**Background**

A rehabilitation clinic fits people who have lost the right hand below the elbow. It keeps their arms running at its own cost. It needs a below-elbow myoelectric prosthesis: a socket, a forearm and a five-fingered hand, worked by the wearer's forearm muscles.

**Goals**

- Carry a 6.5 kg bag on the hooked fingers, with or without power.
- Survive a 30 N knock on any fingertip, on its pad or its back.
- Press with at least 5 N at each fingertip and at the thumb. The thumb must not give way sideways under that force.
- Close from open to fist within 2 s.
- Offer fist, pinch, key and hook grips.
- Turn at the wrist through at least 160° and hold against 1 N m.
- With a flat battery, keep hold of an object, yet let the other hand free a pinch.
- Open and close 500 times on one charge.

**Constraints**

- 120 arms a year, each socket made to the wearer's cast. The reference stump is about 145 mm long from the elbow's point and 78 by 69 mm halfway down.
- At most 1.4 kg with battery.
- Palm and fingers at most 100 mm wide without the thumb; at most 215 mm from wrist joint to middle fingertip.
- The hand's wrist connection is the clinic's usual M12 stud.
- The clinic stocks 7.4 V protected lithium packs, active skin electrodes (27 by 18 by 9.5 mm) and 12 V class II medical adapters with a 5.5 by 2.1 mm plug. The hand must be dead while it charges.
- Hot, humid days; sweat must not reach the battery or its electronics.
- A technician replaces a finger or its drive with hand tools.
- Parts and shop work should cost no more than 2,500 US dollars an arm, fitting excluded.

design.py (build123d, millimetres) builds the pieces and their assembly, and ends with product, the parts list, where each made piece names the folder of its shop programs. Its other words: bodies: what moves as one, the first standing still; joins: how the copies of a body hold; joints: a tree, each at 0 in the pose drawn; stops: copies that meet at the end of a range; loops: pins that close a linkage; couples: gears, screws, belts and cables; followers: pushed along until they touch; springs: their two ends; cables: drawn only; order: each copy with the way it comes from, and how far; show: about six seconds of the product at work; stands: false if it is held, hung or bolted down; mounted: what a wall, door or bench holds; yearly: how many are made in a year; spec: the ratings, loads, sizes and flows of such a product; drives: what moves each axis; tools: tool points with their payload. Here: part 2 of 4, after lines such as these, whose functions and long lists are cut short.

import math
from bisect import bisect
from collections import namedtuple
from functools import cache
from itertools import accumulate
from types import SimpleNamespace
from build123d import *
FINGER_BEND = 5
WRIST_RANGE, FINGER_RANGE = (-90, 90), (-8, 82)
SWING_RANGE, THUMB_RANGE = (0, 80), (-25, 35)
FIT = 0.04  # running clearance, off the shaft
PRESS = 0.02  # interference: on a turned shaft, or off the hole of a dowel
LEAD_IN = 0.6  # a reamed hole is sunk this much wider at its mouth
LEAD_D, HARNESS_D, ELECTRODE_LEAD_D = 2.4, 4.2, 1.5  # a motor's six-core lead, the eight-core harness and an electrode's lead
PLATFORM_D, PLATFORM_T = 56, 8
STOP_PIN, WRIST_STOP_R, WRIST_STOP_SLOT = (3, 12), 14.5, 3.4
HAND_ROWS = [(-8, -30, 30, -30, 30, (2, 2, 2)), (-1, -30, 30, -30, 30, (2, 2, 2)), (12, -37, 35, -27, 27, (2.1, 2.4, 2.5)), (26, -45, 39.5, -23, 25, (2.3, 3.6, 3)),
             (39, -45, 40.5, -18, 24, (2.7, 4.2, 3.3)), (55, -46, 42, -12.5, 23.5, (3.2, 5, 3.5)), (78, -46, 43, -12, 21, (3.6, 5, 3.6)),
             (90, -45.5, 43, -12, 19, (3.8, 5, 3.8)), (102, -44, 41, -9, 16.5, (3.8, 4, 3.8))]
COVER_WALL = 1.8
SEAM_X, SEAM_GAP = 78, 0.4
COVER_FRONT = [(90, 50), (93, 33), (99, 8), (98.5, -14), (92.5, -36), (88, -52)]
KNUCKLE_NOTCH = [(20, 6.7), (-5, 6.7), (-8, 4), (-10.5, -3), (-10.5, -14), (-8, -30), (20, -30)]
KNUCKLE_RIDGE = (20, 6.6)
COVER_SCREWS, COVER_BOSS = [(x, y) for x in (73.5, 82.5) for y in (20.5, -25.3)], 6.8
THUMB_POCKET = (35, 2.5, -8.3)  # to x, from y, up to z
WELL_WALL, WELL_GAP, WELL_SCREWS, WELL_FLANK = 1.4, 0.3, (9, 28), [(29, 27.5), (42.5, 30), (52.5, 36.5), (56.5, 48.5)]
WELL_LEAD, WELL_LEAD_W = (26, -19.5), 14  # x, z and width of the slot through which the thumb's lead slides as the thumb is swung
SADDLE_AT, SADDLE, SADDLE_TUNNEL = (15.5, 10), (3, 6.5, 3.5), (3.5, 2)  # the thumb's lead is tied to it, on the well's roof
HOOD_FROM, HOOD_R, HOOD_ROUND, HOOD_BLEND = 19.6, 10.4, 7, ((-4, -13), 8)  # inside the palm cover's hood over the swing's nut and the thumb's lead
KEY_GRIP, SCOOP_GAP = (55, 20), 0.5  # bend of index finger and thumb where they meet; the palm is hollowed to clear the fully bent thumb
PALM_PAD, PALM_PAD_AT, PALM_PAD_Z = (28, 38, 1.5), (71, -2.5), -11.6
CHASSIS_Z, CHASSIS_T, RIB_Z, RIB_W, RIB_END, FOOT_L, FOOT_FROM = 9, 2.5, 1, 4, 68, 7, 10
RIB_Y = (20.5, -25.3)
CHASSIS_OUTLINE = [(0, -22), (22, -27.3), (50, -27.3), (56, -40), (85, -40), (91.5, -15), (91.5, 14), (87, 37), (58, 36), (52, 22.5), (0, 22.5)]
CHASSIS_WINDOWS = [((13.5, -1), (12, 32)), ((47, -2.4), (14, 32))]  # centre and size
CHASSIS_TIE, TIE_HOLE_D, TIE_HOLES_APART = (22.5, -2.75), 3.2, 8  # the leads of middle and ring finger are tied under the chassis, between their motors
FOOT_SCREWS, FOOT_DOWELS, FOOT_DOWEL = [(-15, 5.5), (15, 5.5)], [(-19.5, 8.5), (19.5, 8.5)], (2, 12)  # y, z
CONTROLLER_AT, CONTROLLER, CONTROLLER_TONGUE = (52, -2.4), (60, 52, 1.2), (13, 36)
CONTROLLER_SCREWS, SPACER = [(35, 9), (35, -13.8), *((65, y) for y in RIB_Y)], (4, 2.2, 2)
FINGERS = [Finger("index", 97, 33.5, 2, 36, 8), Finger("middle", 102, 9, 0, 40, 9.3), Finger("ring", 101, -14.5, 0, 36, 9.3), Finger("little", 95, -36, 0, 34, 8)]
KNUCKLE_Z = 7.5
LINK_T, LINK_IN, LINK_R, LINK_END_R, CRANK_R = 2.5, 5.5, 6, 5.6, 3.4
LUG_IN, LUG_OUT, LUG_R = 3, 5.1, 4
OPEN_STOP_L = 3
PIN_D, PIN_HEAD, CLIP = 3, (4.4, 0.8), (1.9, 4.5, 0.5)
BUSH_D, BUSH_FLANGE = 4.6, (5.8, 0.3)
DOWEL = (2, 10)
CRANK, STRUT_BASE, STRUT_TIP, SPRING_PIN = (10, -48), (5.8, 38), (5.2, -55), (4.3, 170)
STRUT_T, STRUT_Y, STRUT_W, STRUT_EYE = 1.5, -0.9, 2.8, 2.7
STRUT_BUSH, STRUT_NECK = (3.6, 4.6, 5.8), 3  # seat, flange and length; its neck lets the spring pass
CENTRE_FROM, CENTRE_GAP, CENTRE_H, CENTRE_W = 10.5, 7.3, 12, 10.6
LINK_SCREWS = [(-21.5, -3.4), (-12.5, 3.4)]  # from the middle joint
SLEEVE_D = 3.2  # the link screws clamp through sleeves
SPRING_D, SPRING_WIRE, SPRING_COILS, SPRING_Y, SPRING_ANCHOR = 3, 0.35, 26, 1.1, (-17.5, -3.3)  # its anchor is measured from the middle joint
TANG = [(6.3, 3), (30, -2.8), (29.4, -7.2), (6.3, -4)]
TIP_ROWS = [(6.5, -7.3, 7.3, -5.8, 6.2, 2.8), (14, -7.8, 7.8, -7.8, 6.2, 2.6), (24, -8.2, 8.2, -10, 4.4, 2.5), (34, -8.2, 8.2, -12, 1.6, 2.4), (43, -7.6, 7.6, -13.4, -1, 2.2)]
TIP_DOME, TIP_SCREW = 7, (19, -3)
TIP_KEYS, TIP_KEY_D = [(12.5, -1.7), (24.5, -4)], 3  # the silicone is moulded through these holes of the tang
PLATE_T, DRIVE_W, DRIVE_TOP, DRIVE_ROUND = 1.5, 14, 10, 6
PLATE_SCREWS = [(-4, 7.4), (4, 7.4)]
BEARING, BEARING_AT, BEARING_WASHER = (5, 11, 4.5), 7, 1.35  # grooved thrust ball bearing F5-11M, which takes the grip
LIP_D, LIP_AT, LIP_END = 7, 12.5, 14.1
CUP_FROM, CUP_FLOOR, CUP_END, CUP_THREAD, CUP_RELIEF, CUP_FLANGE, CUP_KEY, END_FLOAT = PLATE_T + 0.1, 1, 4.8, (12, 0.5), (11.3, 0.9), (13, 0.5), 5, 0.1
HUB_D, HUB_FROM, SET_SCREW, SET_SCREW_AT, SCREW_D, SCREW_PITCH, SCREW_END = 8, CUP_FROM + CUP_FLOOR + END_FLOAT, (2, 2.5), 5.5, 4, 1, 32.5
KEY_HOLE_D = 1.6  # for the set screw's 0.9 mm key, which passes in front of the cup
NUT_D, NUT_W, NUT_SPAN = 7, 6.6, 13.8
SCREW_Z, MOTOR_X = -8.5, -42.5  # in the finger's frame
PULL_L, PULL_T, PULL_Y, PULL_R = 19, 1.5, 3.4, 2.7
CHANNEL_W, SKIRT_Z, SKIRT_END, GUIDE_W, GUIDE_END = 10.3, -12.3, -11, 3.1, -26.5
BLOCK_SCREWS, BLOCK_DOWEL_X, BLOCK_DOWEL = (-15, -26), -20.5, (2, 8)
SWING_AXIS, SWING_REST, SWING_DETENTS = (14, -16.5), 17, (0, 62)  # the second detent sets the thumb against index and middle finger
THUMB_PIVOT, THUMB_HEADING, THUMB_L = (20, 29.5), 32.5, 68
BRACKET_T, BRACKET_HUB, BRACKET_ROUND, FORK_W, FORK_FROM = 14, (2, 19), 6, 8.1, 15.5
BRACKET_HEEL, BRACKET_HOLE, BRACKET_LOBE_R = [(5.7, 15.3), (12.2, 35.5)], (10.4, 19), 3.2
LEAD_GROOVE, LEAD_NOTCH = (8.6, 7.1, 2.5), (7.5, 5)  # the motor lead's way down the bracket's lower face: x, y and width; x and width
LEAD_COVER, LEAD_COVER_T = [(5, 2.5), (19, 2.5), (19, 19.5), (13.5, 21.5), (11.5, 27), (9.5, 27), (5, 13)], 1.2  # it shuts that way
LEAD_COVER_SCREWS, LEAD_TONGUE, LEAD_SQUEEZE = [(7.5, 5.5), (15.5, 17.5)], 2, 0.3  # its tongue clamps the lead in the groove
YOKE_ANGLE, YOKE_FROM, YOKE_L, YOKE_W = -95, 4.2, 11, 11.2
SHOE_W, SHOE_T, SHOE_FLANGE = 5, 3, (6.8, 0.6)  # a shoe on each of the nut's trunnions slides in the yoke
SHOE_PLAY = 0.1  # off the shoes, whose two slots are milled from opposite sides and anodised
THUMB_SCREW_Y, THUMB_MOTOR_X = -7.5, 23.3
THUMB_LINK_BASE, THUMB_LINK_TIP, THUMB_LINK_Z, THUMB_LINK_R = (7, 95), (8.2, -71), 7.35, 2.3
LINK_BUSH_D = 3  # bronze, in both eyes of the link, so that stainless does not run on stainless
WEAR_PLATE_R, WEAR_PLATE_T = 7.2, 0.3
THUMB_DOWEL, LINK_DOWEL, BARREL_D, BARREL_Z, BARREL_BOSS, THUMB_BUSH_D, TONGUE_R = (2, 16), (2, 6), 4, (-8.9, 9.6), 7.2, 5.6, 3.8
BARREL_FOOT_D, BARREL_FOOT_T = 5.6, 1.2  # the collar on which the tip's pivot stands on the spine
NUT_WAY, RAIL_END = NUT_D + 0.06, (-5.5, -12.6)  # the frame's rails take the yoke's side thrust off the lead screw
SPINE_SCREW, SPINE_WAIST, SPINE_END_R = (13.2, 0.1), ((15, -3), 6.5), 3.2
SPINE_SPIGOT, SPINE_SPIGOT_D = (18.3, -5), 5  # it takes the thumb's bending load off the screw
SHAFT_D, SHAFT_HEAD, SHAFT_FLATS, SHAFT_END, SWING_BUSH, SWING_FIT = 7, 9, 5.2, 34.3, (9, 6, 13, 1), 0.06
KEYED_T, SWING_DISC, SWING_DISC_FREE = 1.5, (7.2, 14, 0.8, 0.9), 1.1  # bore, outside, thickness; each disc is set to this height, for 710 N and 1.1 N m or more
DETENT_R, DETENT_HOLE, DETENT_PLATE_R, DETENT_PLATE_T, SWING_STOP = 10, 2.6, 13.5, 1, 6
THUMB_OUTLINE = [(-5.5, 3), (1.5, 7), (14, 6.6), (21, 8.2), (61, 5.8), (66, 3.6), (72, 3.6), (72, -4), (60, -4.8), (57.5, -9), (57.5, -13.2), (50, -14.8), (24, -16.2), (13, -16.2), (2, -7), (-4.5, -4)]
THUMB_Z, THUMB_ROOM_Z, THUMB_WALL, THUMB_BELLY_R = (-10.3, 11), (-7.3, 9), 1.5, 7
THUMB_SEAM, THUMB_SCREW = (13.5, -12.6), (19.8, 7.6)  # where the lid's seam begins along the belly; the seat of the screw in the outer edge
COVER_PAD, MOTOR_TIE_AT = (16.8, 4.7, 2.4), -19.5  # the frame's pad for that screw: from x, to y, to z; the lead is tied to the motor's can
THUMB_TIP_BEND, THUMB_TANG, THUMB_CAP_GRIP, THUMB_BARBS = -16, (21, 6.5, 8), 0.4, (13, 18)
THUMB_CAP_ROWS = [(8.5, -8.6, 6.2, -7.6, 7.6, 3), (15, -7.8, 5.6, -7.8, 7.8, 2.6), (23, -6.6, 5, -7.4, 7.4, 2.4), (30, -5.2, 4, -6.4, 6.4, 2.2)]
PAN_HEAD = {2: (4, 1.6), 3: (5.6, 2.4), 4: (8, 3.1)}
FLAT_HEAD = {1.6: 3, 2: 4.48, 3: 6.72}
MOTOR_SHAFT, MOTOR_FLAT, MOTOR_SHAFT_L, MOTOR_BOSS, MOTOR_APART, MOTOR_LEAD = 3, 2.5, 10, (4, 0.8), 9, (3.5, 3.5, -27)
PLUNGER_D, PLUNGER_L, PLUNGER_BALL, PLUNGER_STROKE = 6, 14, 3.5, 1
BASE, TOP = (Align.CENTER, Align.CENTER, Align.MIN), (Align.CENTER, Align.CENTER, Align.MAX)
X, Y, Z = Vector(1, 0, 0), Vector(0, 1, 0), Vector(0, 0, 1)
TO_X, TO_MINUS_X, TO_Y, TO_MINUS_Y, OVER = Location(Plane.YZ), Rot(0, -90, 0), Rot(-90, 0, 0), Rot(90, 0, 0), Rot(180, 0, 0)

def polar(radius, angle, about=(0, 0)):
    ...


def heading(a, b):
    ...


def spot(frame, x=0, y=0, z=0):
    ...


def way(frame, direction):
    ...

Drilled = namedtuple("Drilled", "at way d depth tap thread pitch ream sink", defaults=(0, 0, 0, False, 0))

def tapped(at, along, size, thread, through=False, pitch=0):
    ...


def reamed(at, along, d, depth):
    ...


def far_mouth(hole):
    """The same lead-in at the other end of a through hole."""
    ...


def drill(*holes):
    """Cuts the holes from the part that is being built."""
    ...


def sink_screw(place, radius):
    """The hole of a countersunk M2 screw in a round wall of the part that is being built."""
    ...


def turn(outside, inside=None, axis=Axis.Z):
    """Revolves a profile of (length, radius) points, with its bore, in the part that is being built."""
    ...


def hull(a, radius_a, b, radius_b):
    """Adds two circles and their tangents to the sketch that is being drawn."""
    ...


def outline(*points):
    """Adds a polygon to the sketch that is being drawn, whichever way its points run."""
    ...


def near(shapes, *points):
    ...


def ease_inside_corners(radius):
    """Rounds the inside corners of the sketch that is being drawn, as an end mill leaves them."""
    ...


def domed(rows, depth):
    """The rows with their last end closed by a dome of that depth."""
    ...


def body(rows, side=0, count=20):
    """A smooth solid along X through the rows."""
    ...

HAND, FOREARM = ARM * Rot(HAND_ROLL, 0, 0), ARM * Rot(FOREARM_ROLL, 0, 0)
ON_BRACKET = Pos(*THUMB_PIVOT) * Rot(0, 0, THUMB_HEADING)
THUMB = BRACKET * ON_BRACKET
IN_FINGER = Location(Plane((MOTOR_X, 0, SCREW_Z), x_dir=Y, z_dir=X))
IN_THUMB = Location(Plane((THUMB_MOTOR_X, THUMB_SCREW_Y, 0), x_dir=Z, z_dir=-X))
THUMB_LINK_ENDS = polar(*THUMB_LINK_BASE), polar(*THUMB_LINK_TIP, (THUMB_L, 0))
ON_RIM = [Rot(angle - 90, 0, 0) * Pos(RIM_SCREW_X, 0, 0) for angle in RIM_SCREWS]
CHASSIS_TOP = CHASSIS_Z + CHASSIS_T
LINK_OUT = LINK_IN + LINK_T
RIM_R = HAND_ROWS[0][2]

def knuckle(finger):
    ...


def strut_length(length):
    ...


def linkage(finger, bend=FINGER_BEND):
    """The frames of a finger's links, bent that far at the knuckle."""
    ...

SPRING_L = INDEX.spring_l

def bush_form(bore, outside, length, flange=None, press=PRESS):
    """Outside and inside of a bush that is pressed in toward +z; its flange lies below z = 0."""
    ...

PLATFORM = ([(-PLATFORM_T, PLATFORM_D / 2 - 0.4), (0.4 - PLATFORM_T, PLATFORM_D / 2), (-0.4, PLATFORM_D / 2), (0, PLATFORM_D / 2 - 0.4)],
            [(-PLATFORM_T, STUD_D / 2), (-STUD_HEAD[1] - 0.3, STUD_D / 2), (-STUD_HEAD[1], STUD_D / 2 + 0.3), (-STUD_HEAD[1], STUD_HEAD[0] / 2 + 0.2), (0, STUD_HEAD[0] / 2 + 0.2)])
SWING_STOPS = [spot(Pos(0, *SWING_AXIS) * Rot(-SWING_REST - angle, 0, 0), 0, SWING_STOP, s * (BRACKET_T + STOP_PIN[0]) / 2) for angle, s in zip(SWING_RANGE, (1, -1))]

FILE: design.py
PLATFORM_HOLES = [Drilled((-PLATFORM_T, *SWING_AXIS), X, SHAFT_D, PLATFORM_T, ream=True, sink=SHAFT_HEAD + 0.4),
                  *(Drilled((-PLATFORM_T, y, z), X, 3.4, PLATFORM_T, sink=FLAT_HEAD[3] + 0.4) for y, z in FOOT_SCREWS),
                  reamed((0, 0, WRIST_STOP_R), -X, STOP_PIN[0] - PRESS, PLATFORM_T),
                  *(reamed(at - X * PLATFORM_T, X, STOP_PIN[0] - PRESS, PLATFORM_T) for at in SWING_STOPS),
                  *(reamed((-PLATFORM_T, y, z), X, FOOT_DOWEL[0] - PRESS, PLATFORM_T) for y, z in FOOT_DOWELS),
                  *(tapped(spot(place, z=PLATFORM_D / 2), way(place, -Z), 2, 5) for place in ON_RIM)]


def make_wrist_platform():
    with BuildPart() as platform:
        turn(*PLATFORM, Axis.X)
        drill(*PLATFORM_HOLES)
    return platform.part


def make_washer(bore, outside, thick):
    with BuildPart() as washer:
        with BuildSketch():
            Circle(outside / 2)
            Circle(bore / 2, mode=Mode.SUBTRACT)
        extrude(amount=thick)
    return washer.part


# ======== Palm

BLOCK_SCREW_SPOTS = [spot(knuckle(f), x, 0, CHASSIS_TOP - KNUCKLE_Z) for f in FINGERS for x in BLOCK_SCREWS]
BLOCK_DOWEL_SPOTS = [spot(knuckle(f), BLOCK_DOWEL_X, 0, CHASSIS_TOP - KNUCKLE_Z) for f in FINGERS]
CHASSIS_HOLES = [*(Drilled(at, -Z, 2.2, CHASSIS_T, sink=FLAT_HEAD[2]) for at in BLOCK_SCREW_SPOTS),
                 *(Drilled((x, y, CHASSIS_TOP), -Z, 2.4, CHASSIS_T) for x, y in COVER_SCREWS),
                 *(Drilled((CHASSIS_TIE[0], CHASSIS_TIE[1] + s * TIE_HOLES_APART / 2, CHASSIS_TOP), -Z, TIE_HOLE_D, CHASSIS_T) for s in (-1, 1)),
                 *(tapped((x, y, CHASSIS_TOP), -Z, 2, 4 if y in RIB_Y else CHASSIS_T, through=y not in RIB_Y) for x, y in CONTROLLER_SCREWS)]
RIB_HOLES = [tapped((x, RIB_Y[0], RIB_Z), Z, 2, 5) for x in WELL_SCREWS]
LOCATING_HOLES = [reamed(at - Z * CHASSIS_T, Z, BLOCK_DOWEL[0] + PRESS, CHASSIS_T) for at in BLOCK_DOWEL_SPOTS]
FOOT_DOWEL_HOLES = [reamed((0, y, z), X, FOOT_DOWEL[0] + PRESS, FOOT_L - 1.5) for y, z in FOOT_DOWELS]
FOOT_HOLES = [tapped((0, y, z), X, 3, FOOT_L, through=True) for y, z in FOOT_SCREWS]


def chassis_plate():
    with BuildSketch() as plate:
        outline(*CHASSIS_OUTLINE)
        fillet(plate.vertices().filter_by(lambda v: v.X > 1), 4.5)
    return plate.sketch


def chassis_windows():
    with BuildSketch() as windows:
        for centre, size in CHASSIS_WINDOWS:
            with Locations(centre):
                RectangleRounded(*size, 4.5)
    return windows.sketch


def chassis_ribs():
    """Two ribs between the drives, each ending in a foot on the wrist platform."""
    (_, rear), (knee, _) = CHASSIS_OUTLINE[:2]
    (left_in, left_out), (right_out, right_in) = ((y - RIB_W / 2, y + RIB_W / 2) for y in RIB_Y)
    with BuildSketch() as ribs:
        outline((0, left_out), (RIB_END, left_out), (RIB_END, left_in), (FOOT_L, left_in), (FOOT_L, FOOT_FROM), (0, FOOT_FROM))
        outline((0, rear), (knee, right_out), (RIB_END, right_out), (RIB_END, right_in), (knee, right_in), (FOOT_L, rear + RIB_W), (FOOT_L, -FOOT_FROM), (0, -FOOT_FROM))
        fillet(near(ribs.vertices(), (FOOT_L, left_in), (FOOT_L, rear + RIB_W)), 3.2)
        add(chassis_plate(), mode=Mode.INTERSECT)
    return ribs.sketch


def make_chassis():
    with BuildPart() as chassis:
        with BuildSketch(Plane.XY.offset(CHASSIS_Z)):
            add(chassis_plate())
            add(chassis_windows(), mode=Mode.SUBTRACT)
        extrude(amount=CHASSIS_T)
        with BuildSketch(Plane.XY.offset(RIB_Z)):
            add(chassis_ribs())
        extrude(amount=CHASSIS_Z - RIB_Z)
        drill(*CHASSIS_HOLES, *RIB_HOLES, *LOCATING_HOLES, *FOOT_HOLES, *FOOT_DOWEL_HOLES)
    return chassis.part


def controller_outline():
    (long, wide, _), (tongue_l, tongue_w) = CONTROLLER, CONTROLLER_TONGUE
    root = long / 2 - tongue_l
    half = [(-long / 2, wide / 2), (root, wide / 2), (root, tongue_w / 2 + 1), (root + 1, tongue_w / 2), (long / 2, tongue_w / 2)]
    return [(x, -y) for x, y in half] + half[::-1]


def controller_holes():
    return [(x - CONTROLLER_AT[0], y - CONTROLLER_AT[1]) for x, y in CONTROLLER_SCREWS]


def make_controller_board():
    with BuildPart() as board:
        with BuildSketch():
            outline(*controller_outline())
            with Locations(controller_holes()):
                Circle(1.1, mode=Mode.SUBTRACT)
        extrude(amount=CONTROLLER[2])
    return board.part


def behind_knuckles(less=0.0):
    with BuildPart() as behind:
        with BuildSketch():
            with BuildLine():
                front = [(x - less, y) for x, y in COVER_FRONT]
                Spline(front)
                Polyline(front[-1], (-20, front[-1][1]), (-20, front[0][1]), front[0])
            make_face()
        extrude(amount=40, both=True)
    return behind.part


@cache
def hand_outside(half):
    return body(HAND_ROWS, half) & behind_knuckles()


@cache
def hand_room(half):
    """The room under the back (1) or the palm (-1); it runs past the parting and the wrist."""
    rows = HAND_ROWS
    slope = lambda k, i: 0 if k < 2 else (rows[min(k + 1, len(rows) - 1)][i] - rows[k - 1][i]) / (rows[min(k + 1, len(rows) - 1)][0] - rows[k - 1][0])
    inner = [(r[0] - (k == 0), *(r[i] + COVER_WALL * math.hypot(1, slope(k, i)) * (1 if i % 2 else -1) + (i > 2) * half * 0.2 for i in range(1, 5)), r[5]) for k, r in enumerate(rows)]
    return body(inner, half).moved(Pos(0, 0, -half * 0.2)) & behind_knuckles(COVER_WALL)


def notch_fingers():
    """Cuts the room in which each finger, and the heads of its pins, swing."""
    for finger in FINGERS:
        outward = 8 * (finger is FINGERS[0]), 8 * (finger is FINGERS[-1])
        with BuildSketch(Plane(knuckle(finger) * Pos(0, LINK_OUT + 0.5 + outward[0], 0) * TO_MINUS_Y)) as notch:
            outline(*KNUCKLE_NOTCH)
        extrude(notch.sketch, 2 * LINK_OUT + 1 + sum(outward), mode=Mode.SUBTRACT)
        with BuildSketch(Plane(knuckle(finger) * Pos(0, LINK_OUT + 2, 0) * TO_MINUS_Y)) as heads:
            outline((20, 3), (-3, 3), *KNUCKLE_NOTCH[3:])
        extrude(heads.sketch, 2 * LINK_OUT + 3.7 + 2.5 * (finger is FINGERS[2]), mode=Mode.SUBTRACT)  # no wall fits between the pins of ring and little finger


def seat_on_platform(places):
    """Bores the rim of the cover that is being built, and sinks its screws."""
    drill(Drilled((-PLATFORM_T, 0, 0), X, PLATFORM_D + 0.3, PLATFORM_T + 0.2))
    for place in places:
        sink_screw(place, RIM_R)


@cache
def hand_back():
    with BuildPart() as room:
        add(hand_room(1))
        with Locations([(x, y, CHASSIS_TOP) for x, y in COVER_SCREWS]):  # bosses
            Cylinder(COVER_BOSS / 2, 20, align=BASE, mode=Mode.SUBTRACT)
    with BuildPart() as back:
        add(hand_outside(1))
        add(room.part, mode=Mode.SUBTRACT)
        notch_fingers()
        drill(*(Drilled((x, y, CHASSIS_TOP), Z, 3, 5.5) for x, y in COVER_SCREWS))
        seat_on_platform(ON_RIM[:2])
    return back.part


def make_back_cover():
    with BuildPart() as cover:
        add(hand_back())
        split(bisect_by=Plane.YZ.offset(SEAM_X - SEAM_GAP / 2), keep=Keep.BOTTOM)
    return cover.part


def knuckle_ridge(finger):
    """The ridge over a knuckle, which runs out as a tongue over the lugs."""
    long, wide = KNUCKLE_RIDGE
    with BuildPart() as ridge:
        with BuildSketch():
            with BuildLine():
                ThreePointArc((-long / 2, 0.8), (0, wide / 2), (long / 2, 0.8))
                Polyline((long / 2, 0.8), (long / 2, 0), (-long / 2, 0), (-long / 2, 0.8))
            make_face()
        revolve(axis=Axis.X)
    with BuildPart() as placed:
        add(ridge.part.moved(Pos(-3, 0, finger.ridge_z) * Rot(0, (finger.ridge_z - 8) * 6, 0) * Rot(-90, 0, 0)))
        split(bisect_by=Plane.XY.offset(7.4))
    return placed.part.moved(knuckle(finger))


def make_knuckle_cover():
    with BuildPart() as cover:
        add(hand_back())
        split(bisect_by=Plane.YZ.offset(SEAM_X + SEAM_GAP / 2))
        for finger in FINGERS:
            add(knuckle_ridge(finger))
    return cover.part


def thumb_pocket(more=0.0, roof=THUMB_POCKET[2], rear=-0.2, flank=False):
    """The room in which the thumb swings; flank adds the side of the palm that lies over the thumb."""
    end, start, _ = THUMB_POCKET
    with BuildPart() as pocket:
        with BuildSketch(Plane.XY.offset(roof + more)):
            outline((rear, start - more), (end + more, start - more), (end + more, 60), (rear, 60))
            fillet(near(vertices(), (end, start)), 6 + more)
            if flank:
                outline(*((x + more, y - more) for x, y in WELL_FLANK), (WELL_FLANK[-1][0], 60), (WELL_FLANK[0][0], 60))
        extrude(amount=-40)
    return pocket.part


def thumb_scoop(more=0.0):
    """The hollow in which the thumb's belly lies when it is fully bent beside the palm."""
    belly, top = min(y for _, y in THUMB_OUTLINE) - SCOOP_GAP - more, THUMB_Z[1] + SCOOP_GAP + more
    with BuildPart() as scoop:
        with BuildSketch(Plane(HAND.inverse() * THUMB * Rot(0, 0, -THUMB_RANGE[1]) * TO_X)):
            outline((belly, -15), (10, -15), (10, top), (belly, top))
            fillet(near(vertices(), (belly, top)), THUMB_BELLY_R + SCOOP_GAP + more)
        extrude(amount=THUMB_L + 10)
    return scoop.part


def hood_form(more=0.0):
    """The room round the swing's nut in which the thumb's lead moves, or that much more."""
    (y, z), (blend, blend_r), end = SWING_AXIS, HOOD_BLEND, THUMB_POCKET[0] + WELL_WALL + WELL_GAP + more
    with BuildPart() as form:
        with BuildSketch(Plane.YZ.offset(HOOD_FROM)):
            hull(SWING_AXIS, HOOD_R + more, blend, blend_r + more)
            outline((y + HOOD_R + more, z), (y + HOOD_R + more, 0), (blend[0] - blend_r - more, 0), (blend[0] - blend_r - more, blend[1]))
        extrude(amount=end - HOOD_FROM)
        fillet(form.edges().group_by(Axis.X)[-1].sort_by(Axis.Z)[:-1], HOOD_ROUND + more)
    return form.part


def well_slot():
    """The thumb's lead is laid into this slot in the well's side, which the palm cover's hood closes."""
    with BuildPart() as slot:
        with BuildSketch(Plane.XZ):
            hull(WELL_LEAD, WELL_LEAD_W / 2, (WELL_LEAD[0], WELL_LEAD[1] - 10), WELL_LEAD_W / 2)
        extrude(amount=-SWING_AXIS[0] / 2)
    return slot.part


def heel_hood():
    """It stands on the palm, passes under the well's walls, and rises inside the well to its roof."""
    with BuildPart() as taken:
        add(hand_outside(-1).moved(Pos(0, 0, -WELL_GAP)))
        add(thumb_pocket(WELL_WALL + WELL_GAP, 1), mode=Mode.INTERSECT)
        add(well_slot(), mode=Mode.SUBTRACT)
        add(hand_room(-1))
        add(thumb_pocket(-WELL_GAP), mode=Mode.SUBTRACT)
    with BuildPart() as hood:
        add(hood_form(WELL_WALL))
        split(bisect_by=Plane.XY.offset(THUMB_POCKET[2] - WELL_GAP - 0.1), keep=Keep.BOTTOM)
        add(taken.part, mode=Mode.SUBTRACT)
    return hood.part


WELL_ROOF = THUMB_POCKET[2] + WELL_WALL
PALM_SCREW_Z = CHASSIS_Z - 3.5
WELL_SCREW_Z = RIB_Z - 2


def make_thumb_well():
    """Closes the palm round the thumb's bracket."""
    with BuildPart() as room:
        add(hand_room(-1))
        add(thumb_pocket(WELL_WALL + 1, THUMB_POCKET[2] - 1, -1), mode=Mode.SUBTRACT)
        add(thumb_scoop(WELL_WALL), mode=Mode.SUBTRACT)
    with BuildPart() as well:
        add(hand_outside(-1))
        add(thumb_pocket(WELL_WALL, 1, 0.1, True), mode=Mode.INTERSECT)
        add(room.part, mode=Mode.SUBTRACT)
        with Locations([(x, RIB_Y[0], RIB_Z) for x in WELL_SCREWS]):
            Cylinder(COVER_BOSS / 2, RIB_Z - THUMB_POCKET[2] - 0.5, align=TOP)
        add([thumb_pocket(), thumb_scoop(), well_slot()], mode=Mode.SUBTRACT)
        for x in WELL_SCREWS:
            drill(Drilled((x, RIB_Y[0], WELL_SCREW_Z), -Z, 4.4, 10), Drilled((x, RIB_Y[0], WELL_SCREW_Z), Z, 2.4, 3))
        with Locations((*SADDLE_AT, WELL_ROOF)):
            Box(*SADDLE, align=BASE)
            Box(SADDLE[0], *SADDLE_TUNNEL, align=BASE, mode=Mode.SUBTRACT)
    return well.part


def make_palm_cover():
    with BuildPart() as room:
        add(hand_room(-1))
        add(thumb_scoop(WELL_WALL), mode=Mode.SUBTRACT)
    with BuildPart() as cover:
        add(hand_outside(-1))
        add([room.part, thumb_scoop()], mode=Mode.SUBTRACT)
        with Locations([(x, y, PALM_PAD_Z + 0.8) for x, y in COVER_SCREWS]):
            Cylinder(COVER_BOSS / 2, CHASSIS_Z - PALM_PAD_Z - 0.8, align=BASE)
        add(thumb_pocket(WELL_WALL + WELL_GAP, 1, flank=True), mode=Mode.SUBTRACT)
        add(heel_hood())
        add(hood_form(), mode=Mode.SUBTRACT)
        notch_fingers()
        with BuildSketch(Plane.XY.offset(PALM_PAD_Z)):  # seat of the pad
            with Locations(PALM_PAD_AT):
                RectangleRounded(PALM_PAD[0] + 0.6, PALM_PAD[1] + 0.6, 5.9)
        extrude(amount=-3, mode=Mode.SUBTRACT)
        for x, y in COVER_SCREWS:
            drill(Drilled((x, y, PALM_SCREW_Z), -Z, 4.6, 25), Drilled((x, y, PALM_SCREW_Z), Z, 2.4, 4))
        seat_on_platform(ON_RIM[2:])
    return cover.part


# ======== Drives

def drive_section(corner):
    """The section of a drive's bulkhead and motor plate."""
    with BuildSketch() as face:
        outline((-DRIVE_W / 2, -DRIVE_W / 2), (DRIVE_W / 2, -DRIVE_W / 2), (DRIVE_W / 2, DRIVE_TOP), (-DRIVE_W / 2, DRIVE_TOP))
        fillet(face.vertices().group_by(Axis.Y)[0], corner)
    return face.sketch


CUP_SEAT = CUP_FROM + CUP_FLANGE[1]


def bulkhead_holes(drive):
    """The lip, the bearing seat, the cup's thread, the recess for its flange, and the motor plate's two threads."""
    start, along, (d, pitch) = spot(drive, z=PLATE_T), way(drive, Z), CUP_THREAD
    mouth = CUP_END + 2 * pitch
    return [Drilled(start, along, LIP_D, LIP_END - PLATE_T), Drilled(spot(drive, z=mouth), along, BEARING[1], BEARING_AT + BEARING[2] - mouth, ream=True, sink=d - pitch),
            Drilled(spot(drive, z=CUP_SEAT), along, d - pitch, mouth - CUP_SEAT, d, CUP_END + pitch / 2 - CUP_SEAT, pitch), Drilled(start, along, CUP_FLANGE[0] + 0.1, CUP_SEAT - PLATE_T),
            *(tapped(spot(drive, x, y, PLATE_T), along, 2, 5.2) for x, y in PLATE_SCREWS)]


def key_hole(drive):
    """The set screw is tightened through it."""
    return Drilled(spot(drive, 0, -DRIVE_W / 2, SET_SCREW_AT), way(drive, Y), KEY_HOLE_D, (DRIVE_W - BEARING[1]) / 2 + 0.3)


MOTOR_PLATE_HOLES = [Drilled((s * MOTOR_APART / 2, 0, PLATE_T), -Z, 1.7, PLATE_T, sink=FLAT_HEAD[1.6] + 0.2) for s in (-1, 1)]


def make_motor_plate():
    with BuildPart() as plate:
        with BuildSketch():
            add(drive_section(DRIVE_ROUND))
            Circle(MOTOR_BOSS[0] / 2 + 0.1, mode=Mode.SUBTRACT)
            with Locations(PLATE_SCREWS):
                Circle(1.1, mode=Mode.SUBTRACT)
        extrude(amount=PLATE_T)
        drill(*MOTOR_PLATE_HOLES)
    return plate.part


HUB_R, JOURNAL_R, SCREW_RELIEF_R, THREAD_FROM = (HUB_D - FIT) / 2, BEARING[0] / 2 - 0.01, 1.35, LIP_AT + 1.5
LEAD_SCREW = [(HUB_FROM, HUB_R - 0.3), (HUB_FROM + 0.3, HUB_R), (BEARING_AT, HUB_R), (BEARING_AT, JOURNAL_R), (LIP_AT - 0.6, JOURNAL_R), (LIP_AT, JOURNAL_R - 0.3),
              (LIP_AT, SCREW_RELIEF_R), (THREAD_FROM, SCREW_RELIEF_R), (THREAD_FROM, SCREW_D / 2), (SCREW_END - 0.5, SCREW_D / 2), (SCREW_END, SCREW_D / 2 - 0.5)]
SHAFT_BORE = Drilled((0, 0, HUB_FROM), Z, MOTOR_SHAFT + 0.02, MOTOR_SHAFT_L - HUB_FROM + 0.2, ream=True, sink=MOTOR_SHAFT + 0.6)
SHAFT_PILOT = Drilled(SHAFT_BORE.at, Z, MOTOR_SHAFT - 0.15, SHAFT_BORE.depth + 0.6)
SET_SCREW_HOLE = tapped((0, HUB_D / 2, SET_SCREW_AT), -Y, 2, HUB_D, through=True)


def make_lead_screw():
    with BuildPart() as screw:
        turn(LEAD_SCREW)
        drill(SHAFT_BORE, SHAFT_PILOT, SET_SCREW_HOLE)
    return screw.part


PIN_R = (PIN_D - FIT) / 2
NUT = [(-NUT_SPAN / 2, PIN_R), (-NUT_W / 2, PIN_R), (-NUT_W / 2, NUT_D / 2), (NUT_W / 2, NUT_D / 2), (NUT_W / 2, PIN_R), (NUT_SPAN / 2 - 0.3, PIN_R), (NUT_SPAN / 2, PIN_R - 0.3)]
NUT_THREAD = tapped((NUT_D / 2, 0, 0), -X, SCREW_D, NUT_D, through=True, pitch=SCREW_PITCH)


def make_drive_nut():
    with BuildPart() as nut:
        turn(NUT)
        drill(NUT_THREAD)
    return nut.part


CUP_THREAD_FROM, CUP_R, CUP_RELIEF_R, CUP_PILOT = CUP_SEAT + CUP_RELIEF[1], CUP_THREAD[0] / 2, CUP_RELIEF[0] / 2, CUP_KEY + 0.1
CUP = ([(CUP_FROM, CUP_FLANGE[0] / 2), (CUP_SEAT, CUP_FLANGE[0] / 2), (CUP_SEAT, CUP_RELIEF_R), (CUP_THREAD_FROM, CUP_RELIEF_R), (CUP_THREAD_FROM, CUP_R), (CUP_END - 0.2, CUP_R),
        (CUP_END, CUP_R - 0.2)],
       [(CUP_FROM, CUP_PILOT / 2), (CUP_FROM + CUP_FLOOR, CUP_PILOT / 2), (CUP_FROM + CUP_FLOOR, HUB_D / 2), (CUP_END - 0.3, HUB_D / 2), (CUP_END, HUB_D / 2 + 0.3)])


def make_bearing_cup():
    with BuildPart() as cup:
        turn(*CUP)
        hex_socket(CUP_FROM + CUP_FLOOR, CUP_KEY, CUP_FLOOR)
    return cup.part


CRANK_SPACER = ([(-NUT_W / 2, 2.4), (NUT_W / 2, 2.4)], [(-NUT_W / 2, PIN_D / 2 + 0.05), (NUT_W / 2, PIN_D / 2 + 0.05)])
PULL_HOLES = [reamed((x, 0, 0), Z, PIN_D, PULL_T) for x in (0, PULL_L)]


def make_drive_link():
    with BuildPart() as link:
        with BuildSketch():
            SlotCenterPoint((PULL_L / 2, 0), (0, 0), 2 * PULL_R)
        extrude(amount=PULL_T)
        drill(*PULL_HOLES)
    return link.part


# ======== Fingers

BLOCK_TOP, BLOCK_REAR, BULKHEAD_FRONT = SCREW_Z + DRIVE_TOP, MOTOR_X + PLATE_T, MOTOR_X + LIP_AT
FORK_END = -4.5


def across(point, d):
    """A reamed hole through both lugs, at a point of a finger's side view."""
    return reamed((point[0], LUG_OUT, point[1]), -Y, d, 2 * LUG_OUT)


BLOCK_PIN_HOLES = [across((0, 0), BUSH_D), across(polar(*STRUT_BASE), DOWEL[0] - PRESS)]
BLOCK_TOP_HOLES = [*(tapped((x, 0, BLOCK_TOP), -Z, 2, BLOCK_TOP + LUG_R, through=True) for x in BLOCK_SCREWS),
                   reamed((BLOCK_DOWEL_X, 0, BLOCK_TOP), -Z, BLOCK_DOWEL[0] - PRESS, BLOCK_TOP + LUG_R)]


def block_side():
    bottom = SCREW_Z - DRIVE_W / 2
    with BuildSketch() as profile:
        outline((BLOCK_REAR, BLOCK_TOP), (BLOCK_REAR, bottom), (BULKHEAD_FRONT, bottom), (BULKHEAD_FRONT + 3, SKIRT_Z), (SKIRT_END, SKIRT_Z), (SKIRT_END, -LUG_R), (0, -LUG_R), (0, BLOCK_TOP))
        hull((0, 0), LUG_R, polar(*STRUT_BASE), 2.4)
        nut, crank = linkage(FINGERS[0], FINGER_BEND + FINGER_RANGE[0]).pull_ends
        seat = polar(PULL_R, heading(nut, crank) + 90, crank)  # the open finger's drive links stop flat against the lugs
        outline((0, 0), (0, -LUG_R), polar(OPEN_STOP_L, heading(crank, nut), seat), seat, polar(2.4, 0, polar(*STRUT_BASE)))
        fillet(near(profile.vertices(), (-LUG_R, BLOCK_TOP), (BULKHEAD_FRONT + 3, SKIRT_Z)), 2.6)
    return profile.sketch


def nut_guide():
    with BuildSketch() as guide:
        hull((GUIDE_END, SCREW_Z), GUIDE_W / 2, (SKIRT_END + GUIDE_W, SCREW_Z), GUIDE_W / 2)
    return guide.sketch

def block_channel():  # for the nut and its links
    with BuildSketch() as channel:
        with Locations((BULKHEAD_FRONT, 0)):
            RectangleRounded(FORK_END + 3 - BULKHEAD_FRONT, CHANNEL_W, 1.6, align=(Align.MIN, Align.CENTER))
    return channel.sketch


def make_knuckle_block():
    with BuildPart() as block:
        with BuildSketch(Plane.XZ):
            add(block_side())
            add(nut_guide(), mode=Mode.SUBTRACT)
        extrude(amount=DRIVE_W / 2, both=True)
        with BuildSketch(Plane(IN_FINGER)):
            add(drive_section(DRIVE_ROUND))
            with Locations((0, DRIVE_TOP)):
                Rectangle(DRIVE_W, 16)
        extrude(amount=60, mode=Mode.INTERSECT)
        with BuildSketch(Plane.XY.offset(-LUG_R)):
            add(block_channel())
        extrude(amount=-20, mode=Mode.SUBTRACT)
        with Locations([(SKIRT_END + 15, s * (LUG_OUT + 5), 0) for s in (-1, 1)]):  # room for the side links
            Box(30, 10, 30, mode=Mode.SUBTRACT)
        with Locations((FORK_END + 10, 0, 0)):
            Box(20, 2 * LUG_IN, 30, mode=Mode.SUBTRACT)
        drill(*BLOCK_PIN_HOLES, far_mouth(BLOCK_PIN_HOLES[0]), *BLOCK_TOP_HOLES, *bulkhead_holes(IN_FINGER), key_hole(IN_FINGER))
    return block.part


def link_screws(length):
    return [(length + x, z) for x, z in LINK_SCREWS]


def side_link_holes(length, threaded):
    return ([reamed((x, y, 0), Z, PIN_D, LINK_T) for x, y in ((0, 0), polar(*CRANK), (length, 0))]
            + [tapped((x, y, 0), Z, 2, LINK_T, through=True) if threaded else Drilled((x, y, 0), Z, 2.2, LINK_T) for x, y in link_screws(length)])


def make_side_link(length, threaded):
    with BuildPart() as link:
        with BuildSketch() as flat:
            hull((0, 0), LINK_R, (length, 0), LINK_END_R)
            hull((0, 0), LINK_R, polar(*CRANK), CRANK_R)
            fillet(near(flat.vertices(), (CRANK[0], -LINK_R)), 4)
        extrude(amount=LINK_T)
        drill(*side_link_holes(length, threaded))
    return link.part


def make_centre_piece(length):
    start, end, top = min(CENTRE_FROM, link_screws(length)[0][0] - SLEEVE_D), length - CENTRE_GAP, CENTRE_H / 2
    with BuildPart() as piece:
        with BuildSketch(Plane.XZ) as profile:
            outline((start, top), (start, -top), (end - 2.5, -top), (end, -2), (end, top))
            fillet(profile.vertices(), 0.8)
        extrude(amount=CENTRE_W / 2, both=True)
        with Locations((length / 2, 0, 0)):  # tunnel for strut and spring
            Box(length, 2 * LUG_IN + 0.2, CENTRE_H - 2.2, mode=Mode.SUBTRACT)
        drill(*(Drilled((x, LINK_IN, z), -Y, SLEEVE_D + 0.3, 2 * LINK_IN) for x, z in link_screws(length)))
        drill(Drilled((length + SPRING_ANCHOR[0], LINK_IN, SPRING_ANCHOR[1]), -Y, DOWEL[0] + 0.2, 2 * LINK_IN))  # the side links shut the anchor in
    return piece.part


def strut_holes(length):
    return [reamed((x, 0, STRUT_T), -Z, STRUT_BUSH[0], STRUT_T) for x in (0, strut_length(length))]


def make_strut(length):
    span = strut_length(length)
    with BuildPart() as strut:
        with BuildSketch():
            hull((0, 0.3), STRUT_W / 2, (span, -0.4), STRUT_W / 2)  # leans past the spring's anchor and the middle joint's pin
            with Locations((0, 0), (span, 0)):
                Circle(STRUT_EYE)
        extrude(amount=STRUT_T)
        drill(*strut_holes(length))
    return strut.part


LINK_SLEEVE = ([(-LINK_IN, SLEEVE_D / 2), (LINK_IN, SLEEVE_D / 2)], [(-LINK_IN, 1.1), (LINK_IN, 1.1)])
FINGER_BUSH = bush_form(PIN_D, BUSH_D, LUG_OUT - LUG_IN, BUSH_FLANGE)
STRUT_BACK = STRUT_Y - STRUT_T
SLEEVE_FROM, SLEEVE_TO, SLEEVE_R = -STRUT_BUSH[2] / 2 - STRUT_BACK, STRUT_BUSH[2] / 2 - STRUT_BACK, (STRUT_BUSH[0] + PRESS) / 2
STRUT_SLEEVE = ([(SLEEVE_FROM, STRUT_BUSH[1] / 2), (0, STRUT_BUSH[1] / 2), (0, SLEEVE_R), (STRUT_T, SLEEVE_R), (STRUT_T + 0.6, STRUT_NECK / 2), (SLEEVE_TO, STRUT_NECK / 2)],
                [(end, (DOWEL[0] + 0.07) / 2) for end in (SLEEVE_FROM, SLEEVE_TO)])
CLIP_AT, CLIP_GROOVE = 2 * LINK_OUT + 0.1, CLIP[2] + 0.05
PIVOT_PIN = ([(-PIN_HEAD[1], PIN_HEAD[0] / 2), (0, PIN_HEAD[0] / 2), (0, PIN_R), (CLIP_AT, PIN_R), (CLIP_AT, CLIP[0] / 2), (CLIP_AT + CLIP_GROOVE, CLIP[0] / 2),
              (CLIP_AT + CLIP_GROOVE, PIN_R), (CLIP_AT + 1.1, PIN_R), (CLIP_AT + 1.4, PIN_R - 0.3)], None)
TIP_FORK_END = 6.4
TIP_CORE_HOLES = [across((0, 0), BUSH_D), *(across(polar(*pin), DOWEL[0] - PRESS) for pin in (STRUT_TIP, SPRING_PIN)),
                  tapped((TIP_SCREW[0], LUG_OUT, TIP_SCREW[1]), -Y, 2, 7)]
TIP_KEY_HOLES = [Drilled((x, LUG_OUT, z), -Y, TIP_KEY_D, 2 * LUG_OUT) for x, z in TIP_KEYS]


def tang():
    with BuildSketch() as shape:
        outline(*TANG, (0, TANG[3][1]), (0, TANG[0][1]))
        fillet(near(shape.vertices(), *TANG[1:3]), 1.8)
    return shape.sketch


def tip_core_side():
    with BuildSketch() as profile:
        hull((0, 0), LINK_R, polar(*STRUT_TIP), 2.4)
        add(tang())
        ease_inside_corners(1.6)
    return profile.sketch


def tip_core_blank():
    with BuildPart() as blank:
        with BuildSketch(Plane.XZ):
            add(tip_core_side())
        extrude(amount=LUG_OUT, both=True)
        drill(*TIP_KEY_HOLES)
    return blank.part


def make_tip_core():
    with BuildPart() as core:
        add(tip_core_blank())
        with Locations((TIP_FORK_END - 10, 0, 0)):
            Box(20, 2 * LUG_IN, 30, mode=Mode.SUBTRACT)
        drill(*TIP_CORE_HOLES, far_mouth(TIP_CORE_HOLES[0]))
    return core.part


def fingertip_outside():
    with BuildPart() as tip:
        add(body(domed(TIP_ROWS, TIP_DOME)))
        drill(Drilled((TIP_SCREW[0], LUG_OUT, TIP_SCREW[1]), Y, 3.9, 5))  # a pin holds the core here in the mould, and the screw's head shuts its hole
    return tip.part


def make_fingertip():
    """Moulded onto the primed core, and keyed through its tang."""
    with BuildPart() as tip:
        add(fingertip_outside())
        add(tip_core_blank(), mode=Mode.SUBTRACT)
    return tip.part


def make_return_spring():
    """Hooked on two dowels, it pulls with 0.5 to 2.2 N, so that the links do not rattle; the motor opens the finger."""
    return make_washer(SPRING_D - 2 * SPRING_WIRE, SPRING_D, SPRING_L)


# ======== Thumb

def on_bracket(point):
    """A point of the thumb's frame, in the bracket's."""
    at = spot(ON_BRACKET, *point)
    return at.X, at.Y


YOKE = Rot(0, 0, YOKE_ANGLE)
CHEEK_T = (BRACKET_T - FORK_W) / 2
BRACKET_PIN_HOLES = [reamed((*THUMB_PIVOT, BRACKET_T / 2), -Z, THUMB_BUSH_D, BRACKET_T), reamed((*on_bracket(THUMB_LINK_ENDS[0]), BRACKET_T / 2), -Z, LINK_DOWEL[0] - PRESS, CHEEK_T),
                     Drilled((*BRACKET_HOLE, BRACKET_T / 2), -Z, 2.5, CHEEK_T)]
BRACKET_HUB_HOLES = [tapped((BRACKET_HUB[0], DETENT_R, 0), X, PLUNGER_D, BRACKET_HUB[1] - BRACKET_HUB[0] + 1, through=True),
                     reamed((BRACKET_HUB[0], 0, 0), X, SWING_BUSH[0], BRACKET_HUB[1] - BRACKET_HUB[0])]
LEAD_COVER_THREADS = [tapped((x, y, -BRACKET_T / 2), Z, 2, CHEEK_T if y > FORK_FROM else 3.4, through=y > FORK_FROM) for x, y in LEAD_COVER_SCREWS]
GROOVE_DEPTH = CHEEK_T + 0.1


def bracket_side():
    rear, front = BRACKET_HUB
    prong = lambda along, s: on_bracket(tuple(spot(YOKE, along, s * YOKE_W / 2))[:2])
    with BuildSketch() as profile:
        outline((rear, -BRACKET_T / 2), (front, -BRACKET_T / 2), (front, FORK_FROM - 2), prong(YOKE_L, -1), prong(YOKE_L, 1), prong(0, 1), BRACKET_HEEL[1], BRACKET_HEEL[0],
                (rear, DETENT_R + PLUNGER_D / 2 + 1.5))
        hull(THUMB_PIVOT, YOKE_W / 2, on_bracket(THUMB_LINK_ENDS[0]), BRACKET_LOBE_R)
        ease_inside_corners(2.6)
    return profile.sketch


def yoke_slot():
    with BuildSketch() as slot:
        with Locations(ON_BRACKET * YOKE * Pos(YOKE_FROM, 0)):
            RectangleRounded(YOKE_L, SHOE_W, 1.4, align=(Align.MIN, Align.CENTER))
    return slot.sketch


def lead_way():
    """A notch in the lower cheek, and a groove from it to the front of the hub; the motor's lead is laid into it."""
    (x, y, wide), (notch_x, notch_w) = LEAD_GROOVE, LEAD_NOTCH
    with BuildLine() as groove:
        FilletPolyline((x, FORK_FROM + 1), (x, y), (BRACKET_HUB[1] + wide, y), radius=3.3 * LEAD_D)
    with BuildSketch() as shape:
        trace(groove.line, wide)
        hull((notch_x, FORK_FROM), notch_w / 2, (notch_x, THUMB_PIVOT[1]), notch_w / 2)
    return shape.sketch, groove.wire()


def make_thumb_bracket():
    with BuildPart() as bracket:
        with BuildSketch():
            add(bracket_side())
            add(yoke_slot(), mode=Mode.SUBTRACT)  # the nut's shoes run in it
        extrude(amount=BRACKET_T / 2, both=True)
        fillet(bracket.edges().filter_by(Axis.X).group_by(Axis.Y)[0], BRACKET_ROUND)
        with Locations((20, FORK_FROM + 20, 0)):
            Box(60, 40, FORK_W, mode=Mode.SUBTRACT)
        with BuildSketch(Plane.XY.offset(-BRACKET_T / 2)):
            add(lead_way()[0])
        extrude(amount=GROOVE_DEPTH, mode=Mode.SUBTRACT)
        drill(*BRACKET_PIN_HOLES, *BRACKET_HUB_HOLES, *LEAD_COVER_THREADS, far_mouth(BRACKET_PIN_HOLES[0]), far_mouth(BRACKET_HUB_HOLES[1]))
    return bracket.part


def make_lead_cover():
    """Screwed under the bracket, it shuts the lead's way; its tongue clamps the lead in the groove's bend."""
    with BuildPart() as cover:
        with BuildSketch() as plate:
            outline(*LEAD_COVER)
            fillet(plate.vertices(), 1)
            with Locations(LEAD_COVER_SCREWS):
                Circle(1.2, mode=Mode.SUBTRACT)
        extrude(amount=-LEAD_COVER_T)
        with BuildSketch():
            trace(lead_way()[1].edges().filter_by(GeomType.CIRCLE), LEAD_TONGUE)
        extrude(amount=GROOVE_DEPTH - LEAD_D + LEAD_SQUEEZE, dir=Z)
    return cover.part


SHOE_TOP = SHOE_FLANGE[1] + SHOE_T
SHOE_HOLE = reamed((0, 0, 0), Z, PIN_D, SHOE_TOP)


def shoe_square():
    with BuildSketch() as square:
        RectangleRounded(SHOE_W - SHOE_PLAY, SHOE_W - SHOE_PLAY, 0.6)
    return square.sketch


def make_yoke_shoe():
    """Its flange lies inside the fork and keeps it on the trunnion."""
    with BuildPart() as shoe:
        Cylinder(SHOE_FLANGE[0] / 2, SHOE_FLANGE[1], align=BASE)
        extrude(shoe_square(), SHOE_TOP)
        drill(SHOE_HOLE)
    return shoe.part


def make_wear_plate():
    """Lies on the bracket's upper cheek, under the link's eye."""
    with BuildPart() as plate:
        with BuildSketch():
            Circle(WEAR_PLATE_R)
            with Locations(THUMB_LINK_ENDS[0]):
                Circle(THUMB_LINK_R + 0.3)
                Circle(LINK_DOWEL[0] / 2 + 0.1, mode=Mode.SUBTRACT)
            Circle(BARREL_D / 2 + 0.1, mode=Mode.SUBTRACT)
        extrude(amount=WEAR_PLATE_T)
    return plate.part


FRAME_FROM, FRAME_TO, FRAME_TOP = THUMB_MOTOR_X - LIP_AT, THUMB_MOTOR_X - PLATE_T, THUMB_SCREW_Y + DRIVE_TOP
TONGUE_T = FORK_W - 0.2
PAD_Z = THUMB_ROOM_Z[0]
SPINE_Z = PAD_Z - STRUT_T
SPINE_SPIGOT_R, SPIGOT_FOOT = (SPINE_SPIGOT_D - PRESS) / 2, SPINE_Z + 0.1
FRAME_THREAD = tapped((*SPINE_SCREW, PAD_Z), Z, 2, 5)
FRAME_COVER_THREAD = tapped((THUMB_SCREW[0], COVER_PAD[1], 0), -Y, 2, 3.8)
FRAME_PIVOT = reamed((0, 0, TONGUE_T / 2), -Z, BARREL_D, TONGUE_T)


def frame_side():
    belly, (end, chin) = THUMB_SCREW_Y - DRIVE_W / 2, RAIL_END
    with BuildSketch() as profile:
        outline((FRAME_FROM - 3, belly), (FRAME_TO, belly), (FRAME_TO, COVER_PAD[1]), COVER_PAD[:2], (COVER_PAD[0], FRAME_TOP), (0, FRAME_TOP), (end, -1.5), (end, chin))
        fillet(near(profile.vertices(), (COVER_PAD[0], FRAME_TOP)), 1.6)
        Circle(TONGUE_R)
        with Locations((FRAME_FROM, THUMB_SCREW_Y)):
            RectangleRounded(30, NUT_WAY, 1.6, align=(Align.MAX, Align.CENTER), mode=Mode.SUBTRACT)
    return profile.sketch


def spine_pad():
    with BuildSketch() as pad:
        hull(SPINE_SCREW, 2.2, SPINE_SPIGOT, SPINE_SPIGOT_D / 2 + 0.8)
    return pad.sketch


def make_thumb_frame():
    with BuildPart() as frame:
        with BuildSketch():
            add(frame_side())
        extrude(amount=DRIVE_W / 2, both=True)
        with BuildSketch(Plane(IN_THUMB)):
            add(drive_section(DRIVE_ROUND))
            with Locations((0, DRIVE_TOP)):
                Rectangle(DRIVE_W, 8)
        extrude(amount=40, mode=Mode.INTERSECT)
        with Locations([(FRAME_FROM - 10, 0, s * (TONGUE_T / 2 + 3)) for s in (-1, 1)]):  # room for the bracket's prongs
            Box(20, 40, 6, mode=Mode.SUBTRACT)
        with Locations((FRAME_TO, FRAME_TOP, COVER_PAD[2])):  # the lead passes beside the cover screw's pad
            Box(10, 5, 10, align=(Align.MAX, Align.MIN, Align.MIN), mode=Mode.SUBTRACT)
        with BuildSketch(Plane.XY.offset(PAD_Z)):
            add(spine_pad())
        extrude(amount=1)
        with Locations((*SPINE_SPIGOT, PAD_Z)):
            Cylinder(SPINE_SPIGOT_R, PAD_Z - SPIGOT_FOOT, align=TOP)
        drill(FRAME_PIVOT, FRAME_THREAD, FRAME_COVER_THREAD, *bulkhead_holes(IN_THUMB), key_hole(IN_THUMB))
    return frame.part


SPINE_HOLES = [*(reamed((x, 0, STRUT_T), -Z, BARREL_D, STRUT_T) for x in (0, THUMB_L)), reamed((*SPINE_SPIGOT, STRUT_T), -Z, SPINE_SPIGOT_D, STRUT_T),
               Drilled((*SPINE_SCREW, 0), Z, 2.2, STRUT_T, sink=FLAT_HEAD[2])]


def spine_side():
    with BuildSketch() as profile:
        for x in (0, THUMB_L):
            hull((x, 0), SPINE_END_R, *SPINE_WAIST)
    return profile.sketch


def make_thumb_spine():
    """Carries the tip's pivot, which is screwed down on it, from the frame; the covers only steady the pivots against the pull of the link."""
    with BuildPart() as spine:
        extrude(spine_side(), STRUT_T)
        drill(*SPINE_HOLES)
    return spine.part


THUMB_LINK_L = math.dist(*THUMB_LINK_ENDS)
THUMB_LINK_HOLES = [reamed((x, 0, 0), Z, LINK_BUSH_D, STRUT_T) for x in (0, THUMB_LINK_L)]
LINK_BUSH = bush_form(THUMB_DOWEL[0] + 0.07, LINK_BUSH_D, STRUT_T, press=1.5 * PRESS)


def make_thumb_link():
    with BuildPart() as link:
        with BuildSketch():
            for end in (0, THUMB_LINK_L):  # cranked a little, to pass the tip's pivot
                hull((end, 0), THUMB_LINK_R, (THUMB_LINK_L - 7, -0.4), THUMB_LINK_R)
            hull((THUMB_LINK_L - 24, 0), THUMB_LINK_R - 0.1, (THUMB_LINK_L - 1, -0.9), THUMB_LINK_R + 0.3)
        extrude(amount=STRUT_T)
        drill(*THUMB_LINK_HOLES)
    return link.part


def thumb_solid(less, low, high):
    """The thumb's cover, that much inside its outline, between two heights."""
    inner, outer = min(y for _, y in THUMB_OUTLINE) + less, max(y for _, y in THUMB_OUTLINE) + 0.1 - less
    with BuildPart() as solid:
        with BuildSketch(Plane.XY.offset(low)) as plan:
            outline(*THUMB_OUTLINE)
            fillet(plan.vertices(), 3.5)
            if less:
                offset(amount=-less)
        extrude(amount=high - low)
        with BuildSketch(Plane.YZ.offset(-10)) as cross:
            outline((inner - 0.01, low), (outer, low), (outer, high), (inner - 0.01, high))
            fillet(cross.vertices().group_by(Axis.X)[0], THUMB_BELLY_R - less)
            fillet(cross.vertices().group_by(Axis.X)[-1], 3 - less)
        extrude(amount=90, mode=Mode.INTERSECT)
    return solid.part


LID_Z = BRACKET_T / 2 - 0.1
ON_THUMB_SCREW = Pos(*THUMB_SCREW) * TO_Y


@cache
def thumb_cover():
    low, high = THUMB_ROOM_Z
    with BuildSketch() as nose:
        outline((59, 12), (80, 12), (80, -20), (59, -20))
    with BuildPart() as cover:
        add(thumb_solid(0, *THUMB_Z))
        add(thumb_solid(THUMB_WALL, low, high), mode=Mode.SUBTRACT)
        with BuildSketch(Plane.XY.offset(low)):  # open ends, for the bracket and the tip; the open thumb's outer wall stops on the bracket
            outline((-10, 12), (YOKE_W / 2, 12), (YOKE_W / 2, 0), (FRAME_FROM + 2, -10), (FRAME_FROM + 5, -20), (-10, -20))
            add(nose.sketch)
        extrude(amount=high - low, mode=Mode.SUBTRACT)
        with BuildSketch(Plane.XY.offset(LID_Z)):  # the link's way
            outline((0, 12), (22, 12), (26, 0), (80, 0), (80, -13), (57, -13), (56, THUMB_SEAM[1]), (53, THUMB_SEAM[1]), (53, -11.3), (50, -10), (0, -4))
        extrude(amount=high - LID_Z, mode=Mode.SUBTRACT)
        with BuildSketch(Plane.XY.offset(high)):  # bosses round the pivots, cut back where the link passes
            with Locations((0, 0), (THUMB_L, 0)):
                Circle(BARREL_BOSS / 2)
            with Locations((0, 1.8 + 3), (THUMB_L, -1.8 - 3)):
                Rectangle(2 * BARREL_BOSS, 6, rotation=heading(*THUMB_LINK_ENDS), mode=Mode.SUBTRACT)
        extrude(amount=THUMB_LINK_Z + 0.2 - high)
        with Locations(ON_THUMB_SCREW):
            Cylinder(PAN_HEAD[2][0] / 2 + 0.4, THUMB_SCREW[1] - COVER_PAD[1], align=TOP)
        drill(Drilled(ON_THUMB_SCREW.position, Y, PAN_HEAD[2][0] + 0.4, 2), Drilled(ON_THUMB_SCREW.position, -Y, 2.4, 6))
        with BuildSketch(Plane.XY.offset(SPINE_Z - 0.1)):  # bed of the spine
            add(spine_side())
            offset(amount=0.3)
            add(nose.sketch, mode=Mode.SUBTRACT)
        extrude(amount=4, mode=Mode.SUBTRACT)
        with BuildSketch(Plane.XY.offset(SPINE_Z)):  # the nose lies against the spine, under the screw of the tip's pivot
            add(nose.sketch)
        extrude(amount=4, mode=Mode.SUBTRACT)
        for x, foot in ((0, BARREL_Z[0]), (THUMB_L, SPINE_Z)):
            drill(Drilled((x, 0, foot), Z, BARREL_D + 0.1, BARREL_Z[1] - foot), Drilled((x, 0, -12), Z, 2.7, 24))
    return cover.part


def make_thumb_cover(upper):
    """The lower cover wraps the belly; the upper one is a lid, whose seam runs along the belly's edge."""
    gap = (SEAM_GAP if upper else -SEAM_GAP) / 2
    x, y = THUMB_SEAM[0] - gap, THUMB_SEAM[1] + gap
    with BuildPart() as half:
        add(thumb_cover())
        with BuildSketch(Plane.XY.offset(LID_Z)):
            outline((-10, 12), (80, 12), (80, y), (x, y), (x + 2, -20), (-10, -20))
        extrude(amount=10, mode=Mode.INTERSECT if upper else Mode.SUBTRACT)
    return half.part


THUMB_TIP_HOLES = [reamed((0, 0, BRACKET_T / 2), -Z, BARREL_D + 0.1, BRACKET_T - BARREL_FOOT_T),
                   Drilled((*polar(*THUMB_LINK_TIP), BRACKET_T / 2), -Z, THUMB_DOWEL[0] - 0.05, BRACKET_T, sink=THUMB_DOWEL[0] + 0.5)]
BENT = Rot(0, 0, THUMB_TIP_BEND)


def thumb_tang(less=0.0):
    long, wide, thick = THUMB_TANG
    with BuildPart() as peg:
        with Locations((long / 2 + 2, -0.8, 0)):
            Box(long, wide - less, thick - less)
        fillet(peg.edges(), 1.5)
    return peg.part


def make_thumb_tip():
    start, y0, y1 = THUMB_CAP_ROWS[0][:3]
    with BuildPart() as tip:
        with BuildSketch():
            hull((0, 0), 3.8, polar(*THUMB_LINK_TIP), 3.6)
            outline((0, 0), *(tuple(spot(BENT, x, y))[:2] for x, y in ((0, 3.8), (start, y1 - 0.6), (start, y0 + 0.2), (5, y0 - 1.4))))
        extrude(amount=BRACKET_T / 2, both=True)
        split(bisect_by=Plane(BENT * Pos(start, 0, 0) * TO_MINUS_X))
        add(thumb_tang().moved(BENT))
        with Locations([BENT * Pos(x, -0.8) * TO_MINUS_X for x in THUMB_BARBS]):  # barbs that hold the cap
            Cone(THUMB_TANG[1] / 2 - 0.3, THUMB_TANG[1] / 2 + 0.5, 2.5)
        with Locations((0, 0, -BRACKET_T / 2)):  # room for the pivot's collar
            Cylinder(BARREL_FOOT_D / 2 + 0.2, BARREL_FOOT_T, align=BASE, mode=Mode.SUBTRACT)
        drill(*THUMB_TIP_HOLES, far_mouth(THUMB_TIP_HOLES[0]))
    return tip.part


def thumb_cap_outside():
    return body(domed(THUMB_CAP_ROWS, 5.5))


def make_thumb_cap():
    with BuildPart() as cap:
        add(thumb_cap_outside())
        add(thumb_tang(THUMB_CAP_GRIP), mode=Mode.SUBTRACT)  # stretched onto the peg
    return cap.part


BARREL_R = (BARREL_D - FIT) / 2
BARREL = [(BARREL_Z[0], BARREL_R - 0.2), (BARREL_Z[0] + 0.3, BARREL_R), (BARREL_Z[1] - 0.3, BARREL_R), (BARREL_Z[1], BARREL_R - 0.2)]
BARREL_THREADS = [tapped((0, 0, z), along, 2.5, 5) for z, along in zip(BARREL_Z, (Z, -Z))]


def make_thumb_pivot():
    with BuildPart() as pivot:
        turn(BARREL)
        drill(*BARREL_THREADS)
    return pivot.part


TIP_BARREL = [(SPIGOT_FOOT, BARREL_R - 0.2), (SPIGOT_FOOT + 0.2, BARREL_R), (PAD_Z, BARREL_R), (PAD_Z, BARREL_FOOT_D / 2), (PAD_Z + BARREL_FOOT_T, BARREL_FOOT_D / 2),
              (PAD_Z + BARREL_FOOT_T, BARREL_R), *BARREL[2:]]
TIP_BARREL_THREADS = [BARREL_THREADS[0]._replace(at=(0, 0, SPIGOT_FOOT)), BARREL_THREADS[1]]


def make_thumb_tip_pivot():
    """Its spigot ends inside the spine, so that the lower screw draws its collar down on the spine and keeps it upright."""
    with BuildPart() as pivot:
        turn(TIP_BARREL)
        drill(*TIP_BARREL_THREADS)
    return pivot.part


SUNK_BUSH = bush_form(BARREL_D, THUMB_BUSH_D, CHEEK_T)
THUMB_BUSH = [(0, (THUMB_BUSH_D + LEAD_IN) / 2), ((LEAD_IN - PRESS) / 2, SUNK_BUSH[0][0][1]), *SUNK_BUSH[0][1:]], SUNK_BUSH[1]  # its conical head stops in the cheek's lead-in
SWING_SLEEVE = bush_form(SHAFT_D, SWING_BUSH[0], SWING_BUSH[1], SWING_BUSH[2:], 1.5 * PRESS)
KEYED_X = BRACKET_HUB[1] + SWING_BUSH[3]
SHAFT_SHOULDER, SHAFT_R = KEYED_X + KEYED_T + 2 * SWING_DISC_FREE + 0.6, (SHAFT_D - SWING_FIT) / 2  # the journal guides both discs while they are still free
